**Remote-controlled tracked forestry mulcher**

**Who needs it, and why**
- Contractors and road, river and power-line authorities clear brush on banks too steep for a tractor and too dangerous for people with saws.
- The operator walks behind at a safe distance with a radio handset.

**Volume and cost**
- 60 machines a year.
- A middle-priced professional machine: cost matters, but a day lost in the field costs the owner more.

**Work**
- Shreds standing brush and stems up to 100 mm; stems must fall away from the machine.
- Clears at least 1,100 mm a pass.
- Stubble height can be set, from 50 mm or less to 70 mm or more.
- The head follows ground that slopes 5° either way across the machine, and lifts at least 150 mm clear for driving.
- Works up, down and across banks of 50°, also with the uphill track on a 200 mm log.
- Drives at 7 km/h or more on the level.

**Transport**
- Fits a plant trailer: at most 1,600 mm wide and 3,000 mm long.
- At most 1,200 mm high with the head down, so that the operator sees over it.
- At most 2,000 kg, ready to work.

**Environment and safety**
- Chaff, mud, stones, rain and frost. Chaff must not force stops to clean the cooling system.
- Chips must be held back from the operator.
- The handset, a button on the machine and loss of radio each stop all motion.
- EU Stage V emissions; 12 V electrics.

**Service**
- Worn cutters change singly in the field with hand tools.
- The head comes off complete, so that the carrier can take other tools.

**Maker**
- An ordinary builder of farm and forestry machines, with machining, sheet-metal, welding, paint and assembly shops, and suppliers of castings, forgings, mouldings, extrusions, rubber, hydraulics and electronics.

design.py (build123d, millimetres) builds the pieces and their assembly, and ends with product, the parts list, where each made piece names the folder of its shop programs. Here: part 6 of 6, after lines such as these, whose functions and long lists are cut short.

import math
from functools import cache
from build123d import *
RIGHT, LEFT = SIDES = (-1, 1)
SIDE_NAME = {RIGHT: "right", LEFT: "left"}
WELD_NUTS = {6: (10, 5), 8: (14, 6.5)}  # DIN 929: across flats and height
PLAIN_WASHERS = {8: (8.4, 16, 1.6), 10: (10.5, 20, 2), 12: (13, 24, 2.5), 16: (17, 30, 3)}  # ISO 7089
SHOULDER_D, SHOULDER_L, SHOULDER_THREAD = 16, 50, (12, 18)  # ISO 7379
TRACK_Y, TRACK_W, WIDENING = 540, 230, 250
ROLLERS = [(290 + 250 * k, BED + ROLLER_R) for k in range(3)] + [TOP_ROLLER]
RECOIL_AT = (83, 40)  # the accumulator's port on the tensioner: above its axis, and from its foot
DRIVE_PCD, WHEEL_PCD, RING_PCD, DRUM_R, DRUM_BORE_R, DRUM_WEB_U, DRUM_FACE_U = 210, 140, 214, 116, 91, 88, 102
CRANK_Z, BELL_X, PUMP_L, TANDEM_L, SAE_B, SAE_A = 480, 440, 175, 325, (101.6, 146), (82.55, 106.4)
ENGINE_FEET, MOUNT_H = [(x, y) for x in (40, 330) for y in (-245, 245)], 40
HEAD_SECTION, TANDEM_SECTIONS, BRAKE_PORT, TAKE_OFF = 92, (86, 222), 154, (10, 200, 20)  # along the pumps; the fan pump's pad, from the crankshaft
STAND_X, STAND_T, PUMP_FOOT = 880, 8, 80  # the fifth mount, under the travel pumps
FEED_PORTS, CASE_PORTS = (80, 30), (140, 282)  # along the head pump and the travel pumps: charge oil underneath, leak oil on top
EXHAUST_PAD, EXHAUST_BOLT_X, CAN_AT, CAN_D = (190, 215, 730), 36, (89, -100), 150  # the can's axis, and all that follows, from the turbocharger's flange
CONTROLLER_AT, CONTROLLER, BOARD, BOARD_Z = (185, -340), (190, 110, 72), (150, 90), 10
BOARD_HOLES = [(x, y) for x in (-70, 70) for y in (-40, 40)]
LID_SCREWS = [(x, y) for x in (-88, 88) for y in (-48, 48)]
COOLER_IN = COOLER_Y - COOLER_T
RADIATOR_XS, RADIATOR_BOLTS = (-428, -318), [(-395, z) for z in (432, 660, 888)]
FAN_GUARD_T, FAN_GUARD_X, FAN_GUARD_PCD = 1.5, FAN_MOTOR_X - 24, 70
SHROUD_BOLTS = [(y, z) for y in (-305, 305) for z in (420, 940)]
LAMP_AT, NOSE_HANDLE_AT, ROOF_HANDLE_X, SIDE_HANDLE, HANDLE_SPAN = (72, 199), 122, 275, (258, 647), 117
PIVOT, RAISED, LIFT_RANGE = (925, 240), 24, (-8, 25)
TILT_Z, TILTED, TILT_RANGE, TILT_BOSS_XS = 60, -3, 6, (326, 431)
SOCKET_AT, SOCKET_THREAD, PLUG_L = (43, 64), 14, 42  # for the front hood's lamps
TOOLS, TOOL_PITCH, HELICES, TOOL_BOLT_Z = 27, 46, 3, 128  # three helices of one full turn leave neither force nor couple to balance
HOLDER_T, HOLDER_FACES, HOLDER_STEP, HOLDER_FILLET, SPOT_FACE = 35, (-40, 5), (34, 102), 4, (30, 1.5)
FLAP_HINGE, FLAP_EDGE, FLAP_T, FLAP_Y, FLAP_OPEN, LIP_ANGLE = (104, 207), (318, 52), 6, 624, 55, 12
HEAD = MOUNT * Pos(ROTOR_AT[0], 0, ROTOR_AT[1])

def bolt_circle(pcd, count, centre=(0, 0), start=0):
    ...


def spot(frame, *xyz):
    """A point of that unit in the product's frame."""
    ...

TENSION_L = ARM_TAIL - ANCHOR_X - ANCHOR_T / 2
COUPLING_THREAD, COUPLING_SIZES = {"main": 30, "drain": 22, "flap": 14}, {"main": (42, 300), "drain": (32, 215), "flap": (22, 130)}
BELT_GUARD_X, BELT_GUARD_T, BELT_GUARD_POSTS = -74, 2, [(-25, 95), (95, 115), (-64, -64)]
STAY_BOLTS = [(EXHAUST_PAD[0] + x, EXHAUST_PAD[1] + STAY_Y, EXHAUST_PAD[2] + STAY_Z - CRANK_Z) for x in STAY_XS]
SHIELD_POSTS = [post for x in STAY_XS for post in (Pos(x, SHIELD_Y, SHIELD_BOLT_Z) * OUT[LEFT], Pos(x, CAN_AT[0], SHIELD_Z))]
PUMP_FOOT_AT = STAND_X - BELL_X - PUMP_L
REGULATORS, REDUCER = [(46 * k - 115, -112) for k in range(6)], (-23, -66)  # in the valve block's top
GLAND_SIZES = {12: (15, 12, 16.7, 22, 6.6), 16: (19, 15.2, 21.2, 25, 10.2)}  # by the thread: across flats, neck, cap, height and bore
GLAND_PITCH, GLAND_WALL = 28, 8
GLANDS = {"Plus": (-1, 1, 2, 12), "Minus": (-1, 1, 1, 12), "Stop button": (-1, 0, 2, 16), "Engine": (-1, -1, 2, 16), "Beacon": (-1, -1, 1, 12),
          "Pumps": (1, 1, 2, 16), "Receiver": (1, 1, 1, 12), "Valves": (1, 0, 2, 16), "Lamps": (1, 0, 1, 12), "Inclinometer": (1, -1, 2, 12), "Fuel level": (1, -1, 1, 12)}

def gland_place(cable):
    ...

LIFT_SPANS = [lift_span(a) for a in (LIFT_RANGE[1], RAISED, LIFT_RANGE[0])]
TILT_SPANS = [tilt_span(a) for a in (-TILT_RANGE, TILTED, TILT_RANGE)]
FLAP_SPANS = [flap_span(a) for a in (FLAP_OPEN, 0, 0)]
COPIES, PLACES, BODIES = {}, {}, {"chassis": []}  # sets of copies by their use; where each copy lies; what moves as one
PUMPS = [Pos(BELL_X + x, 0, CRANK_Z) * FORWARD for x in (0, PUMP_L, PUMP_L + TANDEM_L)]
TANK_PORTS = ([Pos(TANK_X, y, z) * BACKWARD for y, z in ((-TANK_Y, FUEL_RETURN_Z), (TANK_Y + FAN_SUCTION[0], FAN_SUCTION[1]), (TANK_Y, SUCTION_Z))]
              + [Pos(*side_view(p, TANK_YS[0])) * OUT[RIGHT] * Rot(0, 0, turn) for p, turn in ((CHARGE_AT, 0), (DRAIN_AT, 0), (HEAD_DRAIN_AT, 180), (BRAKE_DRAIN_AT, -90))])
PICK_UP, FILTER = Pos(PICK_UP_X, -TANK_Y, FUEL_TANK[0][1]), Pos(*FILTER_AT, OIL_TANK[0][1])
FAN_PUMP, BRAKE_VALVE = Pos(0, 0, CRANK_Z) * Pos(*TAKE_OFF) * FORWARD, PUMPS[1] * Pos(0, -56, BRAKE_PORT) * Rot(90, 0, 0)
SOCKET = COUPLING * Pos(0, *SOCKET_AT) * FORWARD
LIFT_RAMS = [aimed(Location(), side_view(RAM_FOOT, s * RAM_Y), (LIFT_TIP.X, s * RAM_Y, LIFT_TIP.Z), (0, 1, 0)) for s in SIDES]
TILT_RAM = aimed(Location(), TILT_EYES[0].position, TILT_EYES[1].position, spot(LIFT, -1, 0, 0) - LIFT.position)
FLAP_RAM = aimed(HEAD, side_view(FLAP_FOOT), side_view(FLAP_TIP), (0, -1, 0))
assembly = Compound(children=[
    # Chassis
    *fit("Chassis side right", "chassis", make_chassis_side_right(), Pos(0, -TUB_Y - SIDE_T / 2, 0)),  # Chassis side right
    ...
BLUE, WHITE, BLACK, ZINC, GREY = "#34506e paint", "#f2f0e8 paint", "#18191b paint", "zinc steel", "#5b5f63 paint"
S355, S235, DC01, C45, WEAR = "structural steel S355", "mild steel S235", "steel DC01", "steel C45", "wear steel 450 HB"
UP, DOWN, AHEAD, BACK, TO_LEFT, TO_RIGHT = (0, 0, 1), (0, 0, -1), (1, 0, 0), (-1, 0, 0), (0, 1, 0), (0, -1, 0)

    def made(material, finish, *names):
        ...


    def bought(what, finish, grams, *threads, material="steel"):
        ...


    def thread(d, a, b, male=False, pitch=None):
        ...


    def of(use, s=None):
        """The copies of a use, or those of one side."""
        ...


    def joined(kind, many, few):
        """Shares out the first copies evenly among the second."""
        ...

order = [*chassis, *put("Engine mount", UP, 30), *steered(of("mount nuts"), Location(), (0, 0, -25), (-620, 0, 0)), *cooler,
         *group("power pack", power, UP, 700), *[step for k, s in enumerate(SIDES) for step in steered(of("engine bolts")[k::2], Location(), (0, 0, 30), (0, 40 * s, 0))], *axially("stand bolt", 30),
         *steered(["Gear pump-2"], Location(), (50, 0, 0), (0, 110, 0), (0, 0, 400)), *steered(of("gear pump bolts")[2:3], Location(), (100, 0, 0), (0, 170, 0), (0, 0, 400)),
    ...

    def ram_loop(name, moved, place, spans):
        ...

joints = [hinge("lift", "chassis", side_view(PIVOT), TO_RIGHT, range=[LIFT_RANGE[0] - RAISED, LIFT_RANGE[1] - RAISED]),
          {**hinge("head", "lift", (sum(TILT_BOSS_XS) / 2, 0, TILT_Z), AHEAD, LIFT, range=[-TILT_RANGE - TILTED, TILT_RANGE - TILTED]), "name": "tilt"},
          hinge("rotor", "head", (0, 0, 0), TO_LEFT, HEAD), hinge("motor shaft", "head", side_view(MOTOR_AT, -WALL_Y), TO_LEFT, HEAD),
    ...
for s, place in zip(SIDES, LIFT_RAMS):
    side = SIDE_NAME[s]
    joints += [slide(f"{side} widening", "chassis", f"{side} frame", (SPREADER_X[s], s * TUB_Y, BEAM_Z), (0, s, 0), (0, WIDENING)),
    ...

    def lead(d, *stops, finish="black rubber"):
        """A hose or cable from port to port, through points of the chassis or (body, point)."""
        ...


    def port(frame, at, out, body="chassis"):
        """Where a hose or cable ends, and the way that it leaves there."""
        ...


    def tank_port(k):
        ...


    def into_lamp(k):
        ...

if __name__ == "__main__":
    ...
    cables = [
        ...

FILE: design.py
        # The lamps' leads are clipped inside the front hood, and come off with it when their plug is drawn
        lead(5, port(SOCKET, (-3, 0, 4 + PLUG_L), UP), (1033, -305, 678), (987, -224, 726), (800, -204, 829), (637, -198, 898), *into_lamp(0)),
        lead(5, port(SOCKET, (3, 0, 4 + PLUG_L), UP), (1035, -296, 674), (1003, -179, 736), (833, 20, 834), (638, 70, 916), (592, 157, 922), *into_lamp(1)),
        # Charge oil from the tank to the charge pump, and from its gallery on to the head pump
        lead(26, tank_port(3), port(PUMPS[1], (66, -26, TANDEM_L - 46), (0, -1, -0.6))),
        lead(16, port(PUMPS[1], (0, -60, FEED_PORTS[1]), TO_RIGHT), (625, 0, 370), (582, 0, 352), (540, 0, 370), port(PUMPS[0], (0, -60, FEED_PORTS[0]), TO_RIGHT)),
        # Back to the tank: the travel pumps' case, the head pump's case, and the brake valve
        lead(20, port(PUMPS[1], (22, 62, CASE_PORTS[1]), TO_LEFT), (889, 40, 605), (857, 65, 647), tank_port(4)),
        lead(20, port(PUMPS[0], (22, 62, CASE_PORTS[0]), TO_LEFT), (598, 33, 594), (654, 58, 622), tank_port(5)),
        lead(8, port(BRAKE_VALVE, (28, 0, 19), AHEAD), (735, 75, 440), tank_port(6)),
    ]

    product = {
        "name": "Remote-controlled tracked forestry mulcher",
        "yearly": 60,
        "pieces": {
            **made(S355, BLUE, "Chassis side right", "Chassis side left", "Floor pan", "Sleeve", "Deck", "Fender", "Hood rail right", "Hood rail left", "Hood hook", "Cheek box", "Cheek", "Pin doubler", "Pump stand", "Cooler lug", "Coupling plate", "Tail lug", "Tail cover",
                   "Belly guard", "Sleeve cap", "Inner plate", "Inner plate left", "Beam plug", "Outer plate right", "Outer plate left", "Anchor bulkhead", "Guide bulkhead", "Slide beam", "Clevis lug", "Roll bar", "Roll bar foot", "Link post",
                   "Lift arm", "Lift boss", "Lift front", "Lift box", "Tilt boss", "Short stud", "Long stud", "Guide stud", "Mount plate", "Tilt pin", "Tilt collar", "Pin flag", "Guard bar", "Guard bracket", "Skid plate", "Runner", "Skid gusset", "Tall gusset",
                   "Front leg", "Rear leg right", "Rear leg left", "Knee plate", "Knee plate left", "Upper arm", "Crossbar", "Horn", "Horn cap", "Brace", "Crush tube"),
            **made(S355, WHITE, "Side wall right", "Side wall left", "Mount rib", "Back plate", "Top rib", "Ram lug", "Leg plate right", "Leg plate left", "Tower rim", "Wall rib",
                   "Wall gusset", "Long gusset", "Case post", "Flap stop", "Flap plate", "Flap tube", "Flap beam", "Flap lug", "Flap rib"),
            **made(S235, WHITE, "Hook pin"),
            **made(S355, BLACK, "Idler arm", "Idler fork", "Idler axle", "Rotor tube", "End disc", "Tool holder"),
            **made(S355, ZINC, "Thrust disc", "Guide cap", "End washer", "Guide frame", "Roller spacer"),
            **made("stainless steel 304", "stainless steel", "Heat shield", "Rating plate"),
            **made(S235, BLUE, "Service cover", "Cooler side right", "Cooler side left", "Cooler top", "Chin strip", "Fan shelf", "Oil tank side", "Oil tank floor", "Oil tank top", "Fuel tank side", "Fuel tank floor",
                   "Fuel tank top", "Oil tank port side", "Tank pad", "Tank boss", "Filter pad", "Battery tray"),
            **made(S235, ZINC, "Tank link", "Skirt strip"),
            **made(DC01, WHITE, "Main hood", "Front hood", "Nose plate", "Door"),
            **made(DC01, BLUE, "Rear screen", "Middle screen", "Front screen", "Roof screen", "Upper screen", "Lower screen", "Wide screen", "Door screen", "Slit screen", "Case face", "Case wrap", "Case end"),
            **made(DC01, BLACK, "Shroud", "Fan ring", "Fan guard", "Belt guard"),

            **made(C45, BLACK, "Idler wheel", "Hub cap"),
            **made("ductile iron", BLACK, "Track roller"), **made("ductile iron", BLUE, "Sprocket drum"),
            **made(C45, BLUE, "Bearing housing", "Seal lid", "Blind lid", "Long pin", "Short pin"),
            **made(C45, "blackened steel", "Roller axle", "Flap pin", "Seal sleeve"),
            **made("alloy steel 42CrMo4", "blackened steel", "Drive stub", "Free stub"),
            **made(WEAR, BLACK, "Sprocket ring", "Counter blade"), **made(WEAR, WHITE, "Shell"),
            **made("acetal (POM)", "black plastic", "Mouth pad", "Tail pad", "Float pad"),
            **made("rubber NR", "#2c3848 rubber", "Skirt"), **made("rubber NR", "black rubber", "Wiper"),
            **made("FR4", "green", "Controller board"),
            **{n: {"bought": {"Bolt": "ISO4017 ", "Screw": "ISO4762 ", "Lock nut": "ISO7040 "}[n.rpartition(" ")[0]] + n.rpartition(" ")[2], "finish": BLUE if n == "Bolt M14x35" else ZINC}
               for n in dict.fromkeys(copy.rpartition("-")[0] for copy in PLACES) if n.startswith(("Bolt M", "Screw M", "Lock nut M"))},
            **{f"Washer M{d}": bought(f"large washer ISO 7093 M{d}", ZINC, grams) for d, grams in ((10, 12), (12, 22))},
            "Fan washer": bought("hardened washer DIN 6340 M8", ZINC, 11),
            **{f"Plain washer M{d}": {"bought": f"ISO7089 M{d}", "finish": ZINC} for d in PLAIN_WASHERS},
            "Shoulder screw": bought("shoulder screw ISO 7379 16x50 M12, class 12.9", "blackened steel", 125, thread(SHOULDER_THREAD[0], (0, 0, -SHOULDER_L), (0, 0, -SHOULDER_L - SHOULDER_THREAD[1]), True)),
            **{f"Thin nut M{d}": bought(f"bulkhead nut M{d}x1.5", ZINC, grams, thread(d, (0, 0, 0), (0, 0, 9), pitch=1.5)) for d, grams in ((14, 16), (22, 25), (30, 34))},
            **{f"{kind.title()} coupling": bought(f"flat-face quick coupling ISO 16028, {size} inch, 350 bar", ZINC, grams, thread(COUPLING_THREAD[kind], (0, 0, 0), (0, 0, -48), True, 1.5))
               for kind, size, grams in (("main", "3/4", 1700), ("drain", "1/2", 800), ("flap", "1/4", 280))},
            **{f"Weld nut M{d}": bought(f"hexagon weld nut DIN 929 M{d}", BLUE, grams, thread(d, (0, 0, 0), (0, 0, WELD_NUTS[d][1]))) for d, grams in ((6, 2), (8, 6))},
            "Frame spacer": bought("spacer sleeve 8.4x14x8", ZINC, 6),
            "Grease nipple": bought("grease nipple DIN 71412 A M6", ZINC, 3, thread(6, (0, 0, 0), (0, 0, -5.5), True)),
            "Lamp socket": bought("panel socket M12, IP67, 12 V 4 A", ZINC, 25, thread(SOCKET_THREAD, (0, 0, 0), (0, 0, -24), True, 1.5), thread(12, (0, 0, 4), (0, 0, 14), True, 1), material="brass"),
            "Lamp plug": bought("cable plug M12 with two outlets, IP67, 12 V 4 A", "black plastic", 14, thread(12, (0, 0, 0), (0, 0, 10), pitch=1), material="PA6"),
            "Hose grommet": bought("rubber edge grommet for a 150x64 slot", "black rubber", 25, material="rubber EPDM"),
            "Aerial": bought("puck aerial 2.4 GHz with coaxial lead", "black plastic", 60, thread(22, (0, 0, 0), (0, 0, -18), True, 1.5), material="PA6"),
            "Heavy washer": bought("hardened washer DIN 6340 M12", ZINC, 32),
            "Axle shim": bought("shim washer 13x30, from a set of 0.5, 1 and 1.5", ZINC, 4.5),
            "Key": bought("parallel key DIN 6885 14x9x45", "steel", 42),
            **{f"Roller bearing {ring}": {"bought": "BEARING 6205"} for ring in ("outer", "inner")},  # the sealed kind, 6205-2RS
            **{f"Idler bearing {ring}": bought("double-row ball bearing 3206-2RS", "steel", grams) for ring, grams in (("outer", 195), ("inner", 95))},
            **{f"Rotor bearing {ring}": bought("sealed spherical roller bearing BS2-2210-2RS, 50x90x28", "steel", grams) for ring, grams in (("outer", 490), ("inner", 230))},
            "Shaft seal": bought("shaft seal 60x80x8 NBR", "black rubber", 30, material="rubber NBR"),
            "Roller seal": bought("cassette shaft seal 32x52x8 NBR", "black rubber", 25, material="rubber NBR"),
            "Idler seal": bought("cassette shaft seal 40x52x7 NBR", "black rubber", 16, material="rubber NBR"),
            "Locating ring": bought("locating ring FRB 5/90", "steel", 40),
            "Lift bush": bought("self-lubricating bronze bush 30x36x30", "bronze", 80, material="bronze"),
            "Tilt bush": bought("self-lubricating flanged bronze bush 70x80x45", "bronze", 560, material="bronze"),
            "Thrust washer": bought("self-lubricating bronze thrust washer 50.3x80x10", "bronze", 260, material="bronze"),
            "Guide shim": bought("laminated shim 50.3x80x2.5, peeled to leave 0.2 of play", "stainless steel", 43, material="stainless steel"),
            "Flap bush": bought("self-lubricating bronze bush 20x25x30", "bronze", 46, material="bronze"),
            "Rubber track": bought("rubber track 230x72x43, steel cords and inserts", "#2a2a2c rubber", 62000, material="rubber"),
            "Lashing ring": bought("weld-on lashing ring 2 t", ZINC, 450),
            "Travel drive case": bought("hydraulic travel drive: 30 cc piston motor, spring brake with its own port, 14:1 planetary gearbox", BLUE, 31000),
            "Travel drive output": bought("hydraulic travel drive: 30 cc piston motor, spring brake with its own port, 14:1 planetary gearbox", BLUE, 11000,
                                          *[thread(14, (*p, DRUM_WEB_U), (*p, DRUM_WEB_U - 28)) for p in bolt_circle(WHEEL_PCD, 5)]),
            "Widening barrel": bought("hydraulic cylinder 40/22 x 250, 200 bar, front flange, bushed eye", BLUE, 2900),
            "Widening rod": bought("hydraulic cylinder 40/22 x 250, 200 bar, front flange, bushed eye", "chrome", 1400),
            "Tension barrel": bought("hydraulic cylinder 40/22 x 60, 250 bar, with port block and check valve", BLACK, 1800, thread(16, (0, 0, 0), (0, 0, 22)),
                                     thread(16, *[(RECOIL_AT[0], 0, RECOIL_AT[1] - z) for z in (0, 16)])),
            "Tension rod": bought("hydraulic cylinder 40/22 x 60, 250 bar, with port block and check valve", "chrome", 550, thread(16, (0, 0, TENSION_L), (0, 0, TENSION_L + 20), True)),
            "Lift barrel": bought("hydraulic cylinder 50/25 x 105, 200 bar", BLUE, 4600),
            "Lift rod": bought("hydraulic cylinder 50/25 x 105, 200 bar", "chrome", 1400),
            "Tilt barrel": bought("hydraulic cylinder 40/22 x 30, 200 bar, bushed eyes", BLUE, 1900),
            "Tilt rod": bought("hydraulic cylinder 40/22 x 30, 200 bar, bushed eyes", "chrome", 560),
            "Flap barrel": bought("hydraulic cylinder 32/18 x 65, 200 bar, bushed eyes", BLUE, 1400),
            "Flap rod": bought("hydraulic cylinder 32/18 x 65, 200 bar, bushed eyes", BLUE, 750),
            "Engine": bought("diesel engine, 3 cylinders, 1.66 l, turbocharged, 36 kW at 2600 rpm, with side take-off, starter, 12 V 80 A alternator and controller", GREY, 182000,
                             *[thread(12, (BELL_X, s * SAE_B[1] / 2, 0), (BELL_X - 24, s * SAE_B[1] / 2, 0)) for s in SIDES],
                             *[thread(10, *[(TAKE_OFF[0] - x, TAKE_OFF[1] + s * SAE_A[1] / 2, TAKE_OFF[2]) for x in (0, 22)]) for s in SIDES], *[thread(8, (x, y, z), (x, y, z - 14)) for x, y, z in STAY_BOLTS],
                             *[thread(8, (BELT_GUARD_X, *p), (BELT_GUARD_X + 18, *p)) for p in BELT_GUARD_POSTS],
                             *[thread(10, *[(EXHAUST_PAD[0] + EXHAUST_BOLT_X * s, EXHAUST_PAD[1] - y, EXHAUST_PAD[2] - CRANK_Z) for y in (0, 20)]) for s in SIDES], material="cast iron"),
            "Engine mount": bought("anti-vibration mount 60x40 M10, fail-safe", BLACK, 260, thread(10, (0, 0, 0), (0, 0, -20), True), thread(10, (0, 0, MOUNT_H), (0, 0, MOUNT_H - 14))),
            "Exhaust": bought("oxidation catalyst and particulate filter, lagged, with bellows, stays and tail pipe", "stainless steel", 17500,
                              *[thread(6, post.position, spot(post, 0, 0, -12)) for post in SHIELD_POSTS], material="stainless steel"),
            "Head pump": bought("closed-circuit piston pump 32 cc, 320 bar, 12 V proportional, with power limiter, pressure cut-off and a port for outside charge oil, SAE B", BLACK, 24000, *[thread(12, (*p, PUMP_L), (*p, PUMP_L - 20)) for p in bolt_circle(SAE_B[1], 2)]),
            "Travel pumps": bought("tandem closed-circuit piston pump 2 x 28 cc, 320 bar, 12 V proportional, SAE B, with 17 cc charge pump and charge outlet", BLACK, 42000, *[thread(10, (*p, TANDEM_L), (*p, TANDEM_L - 20)) for p in bolt_circle(SAE_A[1], 2)],
                                   thread(16, (0, -56, BRAKE_PORT), (0, -40, BRAKE_PORT)), thread(10, (0, -PUMP_FOOT, PUMP_FOOT_AT), (0, 22 - PUMP_FOOT, PUMP_FOOT_AT))),
            "Brake valve": bought("hydraulic 3/2 solenoid valve, 12 V 18 W, open to its tank port when dead, on a banjo block", GREY, 700, thread(16, (0, 0, 0), (0, 0, -14), True)),
            "Gear pump": bought("gear pump 7 cc, 200 bar, SAE A", "aluminium", 2900, material="aluminium"),
            "Valve block": bought("hydraulic valve block, 6 sections, 12 V solenoids, bypass compensator, 200 bar relief, lock, float and port relief valves", GREY, 15500, thread(16, (140, -82, 55), (124, -82, 55)),
                                  *[thread(14, (*p, 96), (*p, 80), pitch=1.5) for p in [*REGULATORS, REDUCER]]),
            **{n: bought(what, ZINC, 60, thread(14, (0, 0, 0), (0, 0, -14), True, 1.5)) for n, what in (
                ("Flow regulator", "pressure-compensated flow regulator cartridge, set between 1 and 10 l/min"), ("Reducing valve", "pressure reducing cartridge, set to 64 bar"))},
            "Accumulator": bought("diaphragm accumulator 0.32 l, 210 bar", BLACK, 1400, thread(16, (0, 0, 0), (0, 0, -14), True)),
            "Recoil accumulator": bought("diaphragm accumulator 0.32 l, 330 bar, charged to 180 bar", BLACK, 1900, thread(16, (0, 0, 0), (0, 0, -14), True)),
            "Return filter": bought("tank-top return filter, 10 micron", "aluminium", 1100, material="aluminium"),
            "Filler": bought("weld-on filler neck with breather cap", BLACK, 260),
            "Suction boss": bought("weld-on tank boss with a screw-in 3/4 inch elbow and 125 micron strainer", ZINC, 230),
            "Leak-oil elbow": bought("weld-on tank elbow 3/4 inch", ZINC, 160),
            "Drain plug": bought("weld-on tank boss with a magnetic drain plug, 1/2 inch", ZINC, 140),
            "Sight glass": bought("weld-on tank boss with an oil sight glass, 1/2 inch", ZINC, 80),
            "Fuel pick-up": bought("tank-top fuel pick-up with gauze and level sender, 410 long, 10 to 180 ohm", "aluminium", 520, material="aluminium"),
            **{f"{use} elbow": bought("weld-on tank elbow with a 1/4 inch outlet", ZINC, 150) for use in ("Fuel", "Brake")},
            "Battery": bought("lead-acid battery 12 V 70 Ah, L3, B13 ledge", "black plastic", 17500, material="PP"),
            "Battery clamp": bought("battery hold-down block for a B13 ledge", "black plastic", 55, material="PA6-GF30"),
            **{f"{pole} terminal": bought("battery post clamp with insulating cover", f"{colour} plastic", 90, material="brass") for pole, colour in (("Minus", "black"), ("Plus", "#b3261c"))},
            **{n: bought("die-cast enclosure 190x110x76 IP67 with eleven tapped entries", "aluminium", grams, *threads, material="aluminium") for n, grams, threads in (
                ("Controller box", 720, [thread(4, (*p, CONTROLLER[2]), (*p, CONTROLLER[2] - 14)) for p in LID_SCREWS] + [thread(3, (*p, BOARD_Z), (*p, 3)) for p in BOARD_HOLES]
                 + [thread(d, gland_place(cable).position, spot(gland_place(cable), 0, 0, -GLAND_WALL), pitch=1.5) for cable, (*_, d) in GLANDS.items()]), ("Controller lid", 220, []))},
            **{f"Gland M{d}": {"bought": f"GLAND M{d}", "finish": "black plastic"} for d in GLAND_SIZES},
            "Radio receiver": bought("radio receiver 2.4 GHz, CAN, with stop output, 12 V 3 W", "#e0b020 plastic", 420, material="PA6"),
            "Inclinometer": bought("two-axis inclinometer, CAN, 12 V 0.5 W", "black plastic", 130, material="PA6"),
            "Stop button": bought("emergency stop button 22 mm, two channels, 12 V 5 A", "#c0281e plastic", 70, thread(22, (0, 0, 0), (0, 0, -44), True, 1.5), material="PA6"),
            "Battery switch": bought("battery main switch 12 V 250 A with two fused outlets, 250 A and 25 A", "#c0281e plastic", 190, thread(22, (0, 0, 0), (0, 0, -44), True, 1.5), material="PA6"),
            "Beacon": bought("LED beacon 12 V 10 W", "black plastic", 330, thread(22, (0, 0, 0), (0, 0, -18), True, 1.5), material="PA6"),
            "Beacon lens": bought("LED beacon 12 V 10 W", "#f08a12 plastic", 60, material="PC"),
            "Work lamp": bought("LED work lamp 12 V 18 W", BLACK, 420, thread(8, (0, 0, 0), (0, 0, 16)), material="aluminium"),
            "Lamp lens": bought("LED work lamp 12 V 18 W", "#e6ebf2 plastic", 30, material="PC"),
            "Radiator": bought("combined water and oil cooler 640x580x110", BLACK, 29000, *[thread(10, (x, s * COOLER_IN, z), (x, s * (COOLER_IN - 22), z)) for s in SIDES for x, z in RADIATOR_BOLTS],
                               *[thread(8, (RADIATOR_XS[1], *p), (RADIATOR_XS[1] - 18, *p)) for p in SHROUD_BOLTS], material="aluminium"),
            "Fan": bought("axial fan impeller 470, 8 blades", "black plastic", 1700, material="PA6-GF30"),
            "Fan motor": bought("hydraulic gear motor 6 cc with 12 V reversing valve and foot", "aluminium", 3400, *[thread(6, (-24, *p), (-10, *p)) for p in bolt_circle(FAN_GUARD_PCD, 4, start=45)], material="aluminium"),
            "Fan shaft": bought("hydraulic gear motor 6 cc with 12 V reversing valve and foot", "steel", 300, thread(8, (-88, 0, 0), (-68, 0, 0))),
            "Air cleaner": bought("dry air cleaner, 5 inch", "#3a3838 plastic", 1500, material="PP"),
            "Pre-cleaner": bought("cyclone pre-cleaner, 90 mm neck with band clamp", BLACK, 1300),
            "Grommet": bought("rubber grommet for a 10 hole", "black rubber", 0.5, material="rubber EPDM"),
            "Shelf grommet": bought("rubber grommet for a 36 hole", "black rubber", 6, material="rubber EPDM"),
            "Handle": bought("bow handle 117 M6", "black plastic", 45, *[thread(6, (s * HANDLE_SPAN / 2, 0, 0), (s * HANDLE_SPAN / 2, 0, 13)) for s in SIDES], material="PA6"),
            "Hood latch": bought("rubber T-handle draw latch", "black rubber", 70, thread(6, (0, 0, 0), (0, 0, 12)), material="rubber EPDM"),
            "Door latch": bought("rubber T-handle draw latch on a pivot anchor", "black rubber", 50, material="rubber EPDM"),
            "Latch anchor": bought("rubber T-handle draw latch on a pivot anchor", BLACK, 40, thread(6, (0, 20, 0), (0, 11, 0))),
            "Keeper": bought("keeper clip for a T-handle latch", "stainless steel", 35, thread(5, (0, -12, 0), (0, -12, 7))),
            **{f"Hinge {half} half": bought("weld-on hinge 16x100", BLUE, 95) for half in ("pin", "socket")},
            "Tooth": bought("forestry tooth, 46 wide, two carbide tips", "#4a4038 paint", 780, thread(16, (HOLDER_FACES[1], TOOL_BOLT_Z, 0), (HOLDER_FACES[1] + 25, TOOL_BOLT_Z, 0))),
            "Head motor": bought("hydraulic piston motor 30 cc, 320 bar, SAE B, with flushing valve", "#26364a paint", 15300),
            "Head motor shaft": bought("hydraulic piston motor 30 cc, 320 bar, SAE B, with flushing valve", "steel", 760),
            **{f"Rotor {part}": bought("toothed pulley 8M, 60 teeth, with taper-lock clamp bush 2517, bore 45", "blackened steel", grams) for part, grams in (("pulley", 4400), ("bush", 1200))},
            **{f"Motor {part}": bought("toothed pulley 8M, 48 teeth, flanged, with taper-lock clamp bush 2012, bore 25", "blackened steel", grams) for part, grams in (("pulley", 2600), ("bush", 700))},
            "Belt": bought("carbon-cord toothed belt 1120-8M-36", "black rubber", 190, material="rubber"),
        },
        "bodies": BODIES,
        # Every bolt in a tapped hole or a weld nut is set with thread locker; a key, not the end bolt, carries the fan's torque
        "joins": [
            # MAG fillet welds
            *[j for wall in ("Chassis side right", "Chassis side left") for j in joined("weld", of("Floor pan") + of("Sleeve") + of("Deck"), wall)],
            *joined("weld", "Sleeve cap", "Sleeve"), *joined("weld", of("Fender") + of("Cooler lug"), "Deck"), *joined("weld", "rails", "Fender"), *joined("weld", "Hood hook", "rails"), *joined("weld", "Cheek", "Cheek box"),
            *[j for use in ("Cheek box", "Pin doubler", "Tail lug") for j in joined("weld", use, ["Chassis side right-1", "Chassis side left-1"])], ["Coupling plate-1", "Chassis side right-1", "weld"],
            *joined("weld", of("Battery tray") + of("Pump stand") + of("belly nuts"), "Floor pan"), *joined("weld", "shelf nuts", "Fan shelf"), *joined("weld", "top nuts", "cooler sides"),
            *[j for use in ("Anchor bulkhead", "Guide bulkhead", "Beam plug", "Slide beam", "Clevis lug") for j in joined("weld", use, "Inner plate")],
            *[j for use in ("Anchor bulkhead", "Guide bulkhead", "Lashing ring") for j in joined("weld", use, "outer plates")], *[j for use in ("Idler arm", "Idler axle") for j in joined("weld", "Idler fork", use)],
            *[j for t in ("Oil", "Fuel") for band in ("floor", "top") for j in joined("weld", f"{t} tank sides", f"{t} tank {band}")], *[[f"{t} tank top-1", f"{t} tank floor-1", "weld"] for t in ("Oil", "Fuel")],
            *joined("weld", "Tank pad", ["Fuel tank side-1", "Oil tank side-1", "Oil tank port side-1"]), *joined("weld", "Filler", ["Fuel tank top-1", "Oil tank top-1"]),
            *joined("weld", "tank elbows", ["Fuel tank floor-1"] + ["Oil tank floor-1"] * 2 + ["Oil tank port side-1"] * 4), *joined("weld", "Filter pad", ["Fuel tank top-1", "Oil tank top-1"]),
            *joined("weld", "Tank boss", ["Fuel tank side-1", "Fuel tank floor-1", "Oil tank side-1", "Oil tank floor-1"]), *joined("weld", "Link post", "Roll bar"),
            *joined("weld", "Drain plug", ["Fuel tank floor-1", "Oil tank floor-1"]), ["Sight glass-1", "Oil tank side-1", "weld"],
            *joined("weld", "Hook pin", "Front hood"), ["Fan ring-1", "Shroud-1", "weld"], *joined("weld", "Roll bar foot", "Roll bar"), ["Nose plate-1", "Front hood-1", "weld"],
            *joined("weld", "Hinge pin half", ["Cooler side left-1"]), *joined("weld", "Hinge socket half", "Door"),
            *joined("weld", of("Lift arm") + of("Guide stud") + ["Lift box-1", "Tilt boss-1", "Short stud-1"], "Lift front"), *joined("weld", of("Lift arm")[::2] + ["Tilt boss-1"], "Lift box"), *joined("weld", "Lift arm", "Lift boss"),
            *joined("weld", ["Tilt pin-1", "Tilt collar-1", "Long stud-1"], "Mount plate"), ["Tilt collar-1", "Tilt pin-1", "weld"], *joined("weld", "Pin flag", "pins"),
            *joined("weld", [n for use in ("walls", "Mount rib", "Top rib", "Ram lug", "leg plates") for n in of(use)], "Shell"), *joined("weld", "Mount rib", "Back plate"),
            *[j for use in ("Wall rib", "Wall gusset", "Long gusset", "Flap stop") for j in joined("weld", use, "walls")], *joined("weld", ["Tower rim-1", "Case post-1"], ["Side wall right-1"]), ["Tower rim-1", "Leg plate right-1", "weld"],
            *joined("weld", "Guard bracket", "Guard bar"), *joined("weld", "Runner", "Skid plate"), *[j for gusset in ("Skid gusset", "Tall gusset") for use in ("Skid plate", "Runner") for j in joined("weld", gusset, use)],
            *joined("weld", of("End disc") + of("Tool holder"), "Rotor tube"), *joined("weld", ["Case face-1", "Case end-1"], "Case wrap"), ["Case end-1", "Case face-1", "weld"],
            *joined("weld", of("Flap tube") + of("Flap beam") + of("Flap lug") + of("Flap rib"), "Flap plate"),
            *joined("weld", of("Horn") + of("Upper arm") + of("Brace"), "Crossbar"), *joined("weld", "Horn cap", "Horn"), *joined("weld", "Brace", "Upper arm"),
            *joined("weld", "Knee plate", "Upper arm"), *joined("weld", "Knee plate", "Front leg"),
            *joined("weld", of("Crush tube")[::3], "Front leg"), *joined("weld", [n for s in SIDES for n in of("Crush tube", s)[1:]], "rear legs"),
            # Press fits
            *[j for s in SIDES for pads, beam in ((of("Tail pad", s)[:4], 0), (of("Tail pad", s)[4:] + of("Float pad", s), 1)) for j in joined("press", pads, [of("Slide beam", s)[beam]])],
            *joined("press", "Roller bearing outer", "Track roller"), *joined("press", "Roller bearing inner", "Roller axle"),
            *joined("press", "Roller spacer", "Roller axle"), *joined("press", "Roller seal", "Track roller"), *joined("press", "Idler seal", "Idler wheel"), ["Seal sleeve-1", "Drive stub-1", "press"],
            *joined("press", "Idler bearing outer", "Idler wheel"), *joined("press", "Hub cap", "Idler wheel"), *joined("press", "Lift bush", "Lift boss"), *joined("press", "Tilt bush", "Tilt boss"),
            *joined("press", "Flap bush", "Flap tube"), *joined("press", "Rotor bearing inner", "stubs"), *joined("press", "Shaft seal", of("Bearing housing") + ["Seal lid-1"]),
            # The taper bushes clamp their pulleys on the shafts, and are keyed as well
            ["Rotor bush-1", "Drive stub-1", "clamp"], ["Motor bush-1", "Head motor shaft-1", "clamp"],
            # The screens are bonded behind their windows, and the rating plate on the track frame
            *joined("glue", of("main side screens") + of("Roof screen"), "Main hood"), *joined("glue", of("Front screen") + of("nose screens"), "Front hood"), *joined("glue", of("Door screen") + of("Slit screen"), "Door"),
            ["Rating plate-1", "Outer plate right-1", "glue"],
            *[[hood, rail, "rests"] for hood in ("Main hood-1", "Front hood-1") for rail in of("rails")], ["Pre-cleaner-1", "Air cleaner-1", "clamp"], *joined("clamp", "terminals", "Battery"),
        ],
        "joints": joints,
        "stops": [{"joint": "flap", "at": 0, "between": ["Flap plate-1", "Flap stop-1"]},
                  *[{"joint": "tilt", "at": s * TILT_RANGE - TILTED, "between": ["Mount plate-1", stud]} for s, stud in zip(SIDES, of("Guide stud"))]],
        "loops": [*[ram_loop(f"{SIDE_NAME[s]} lift", "lift", place, LIFT_SPANS) for s, place in zip(SIDES, LIFT_RAMS)], ram_loop("tilt", "head", TILT_RAM, TILT_SPANS), ram_loop("flap", "flap", FLAP_RAM, FLAP_SPANS)],
        "couples": [{"follows": "motor shaft", "drive": "rotor", "between": ["Motor pulley-1", "Rotor pulley-1"], "belt": "Belt-1"},
                    *[{"follows": f"{SIDE_NAME[s]} {wheel}", "drive": f"{SIDE_NAME[s]} sprocket", "between": [copy, of("Sprocket ring", s)[0]], "belt": of("Rubber track", s)[0]}
                      for s in SIDES for wheel, copy in zip([f"roller {k + 1}" for k in range(len(ROLLERS))] + ["outer idler", "inner idler"][::-s], of("Track roller", s) + of("Idler wheel", s))]],
        "drives": [
            # Travel: 30 cc at 320 bar through 14:1. Cylinders: on their rod side and by their shortest lever, at 200 bar; tilt and flap at their port reliefs' 150 bar
            # The tensioners push only, at the reducing valve's 64 bar behind check valves. The drive's peak puts 22 kN on an idler, just under its accumulator's 180 bar
            # A stone in the track drives the oil into the accumulator (25 kN at 20 mm), which gives it back; the 230 bar relief opens only past 40 mm
            # The head pump's limiter holds the rotor to 23 kW: 100 N m at full speed, 160 at 1370 rpm and 190 at the cut-off. The controller eases it and the tracks back when the engine droops
            # A cylinder's brake is its lock valve, and the lift's rating is that of both its cylinders
            *[{"joint": f"{SIDE_NAME[s]} sprocket", "by": of("Travel drive case", s) + of("Travel drive output", s), "rated": 1300, "peak": 1900, "speed": 740, "brake": True} for s in SIDES],
            *[{"joint": f"{SIDE_NAME[s]} widening", "by": of("Widening barrel", s) + of("Widening rod", s), "rated": 15000, "peak": 17000, "speed": 100, "brake": True} for s in SIDES],
            *[{"joint": f"{SIDE_NAME[s]} tension", "by": of("Tension barrel", s) + of("Tension rod", s), "rated": 8000, "peak": 28000, "speed": 20, "brake": True} for s in SIDES],
            {"joint": "lift", "by": ["Lift barrel-1", "Lift rod-1"], "rated": 8000, "peak": 9000, "speed": 15, "brake": True},
            {"joint": "tilt", "by": ["Tilt barrel-1", "Tilt rod-1"], "rated": 1300, "peak": 1450, "speed": 15, "brake": True},
            {"joint": "flap", "by": ["Flap barrel-1", "Flap rod-1"], "rated": 250, "peak": 280, "speed": 40, "brake": True},
            {"joint": "rotor", "by": ["Head motor-1", "Head motor shaft-1"], "rated": 160, "peak": 190, "speed": 12800},
            {"joint": "fan", "by": ["Fan motor-1", "Fan shaft-1"], "rated": 12, "peak": 17, "speed": 15000}],
        "tools": [{"on": "Rotor tube-1", "at": list(HEAD.position), "payload_kg": 100}],
        "rolls": {"along": [1, 0, 0], "wheels": [[f"{SIDE_NAME[s]} sprocket", of("Rubber track", s)[0]] for s in SIDES]},
        "cables": cables,
        "order": order,
        "show": [{"move": {"right widening": WIDENING, "left widening": WIDENING, "fan": 720}, "seconds": 1.2},
                 {"move": {"lift": 1 - RAISED, "tilt": -TILTED, "flap": FLAP_OPEN, "rotor": 720, "fan": 1440}, "seconds": 1.5},
                 {"move": {"roll": 1200, "rotor": 3240, "fan": 2880}, "seconds": 2.5, "steady": True},
                 {"move": {"lift": 0, "tilt": 0, "flap": 0, "rotor": 3960, "right widening": 0, "left widening": 0, "fan": 3600}, "seconds": 1.5}],
        "spec": {"grams": 1770000, "size": [2610, 1450, 1540], "volts": 12,
                 "flows": [{"of": fluid, "bar": 0.1, "in": list(spot(TANK_PORTS[a], 26, 0, 27)), "out": list(out), "bore": clear}
                           for fluid, a, out, clear in (("diesel", 0, spot(PICK_UP, -40, 0, 17), 5), ("oil", 4, spot(TANK_PORTS[3], 26, 0, 27), 16))]},
    }
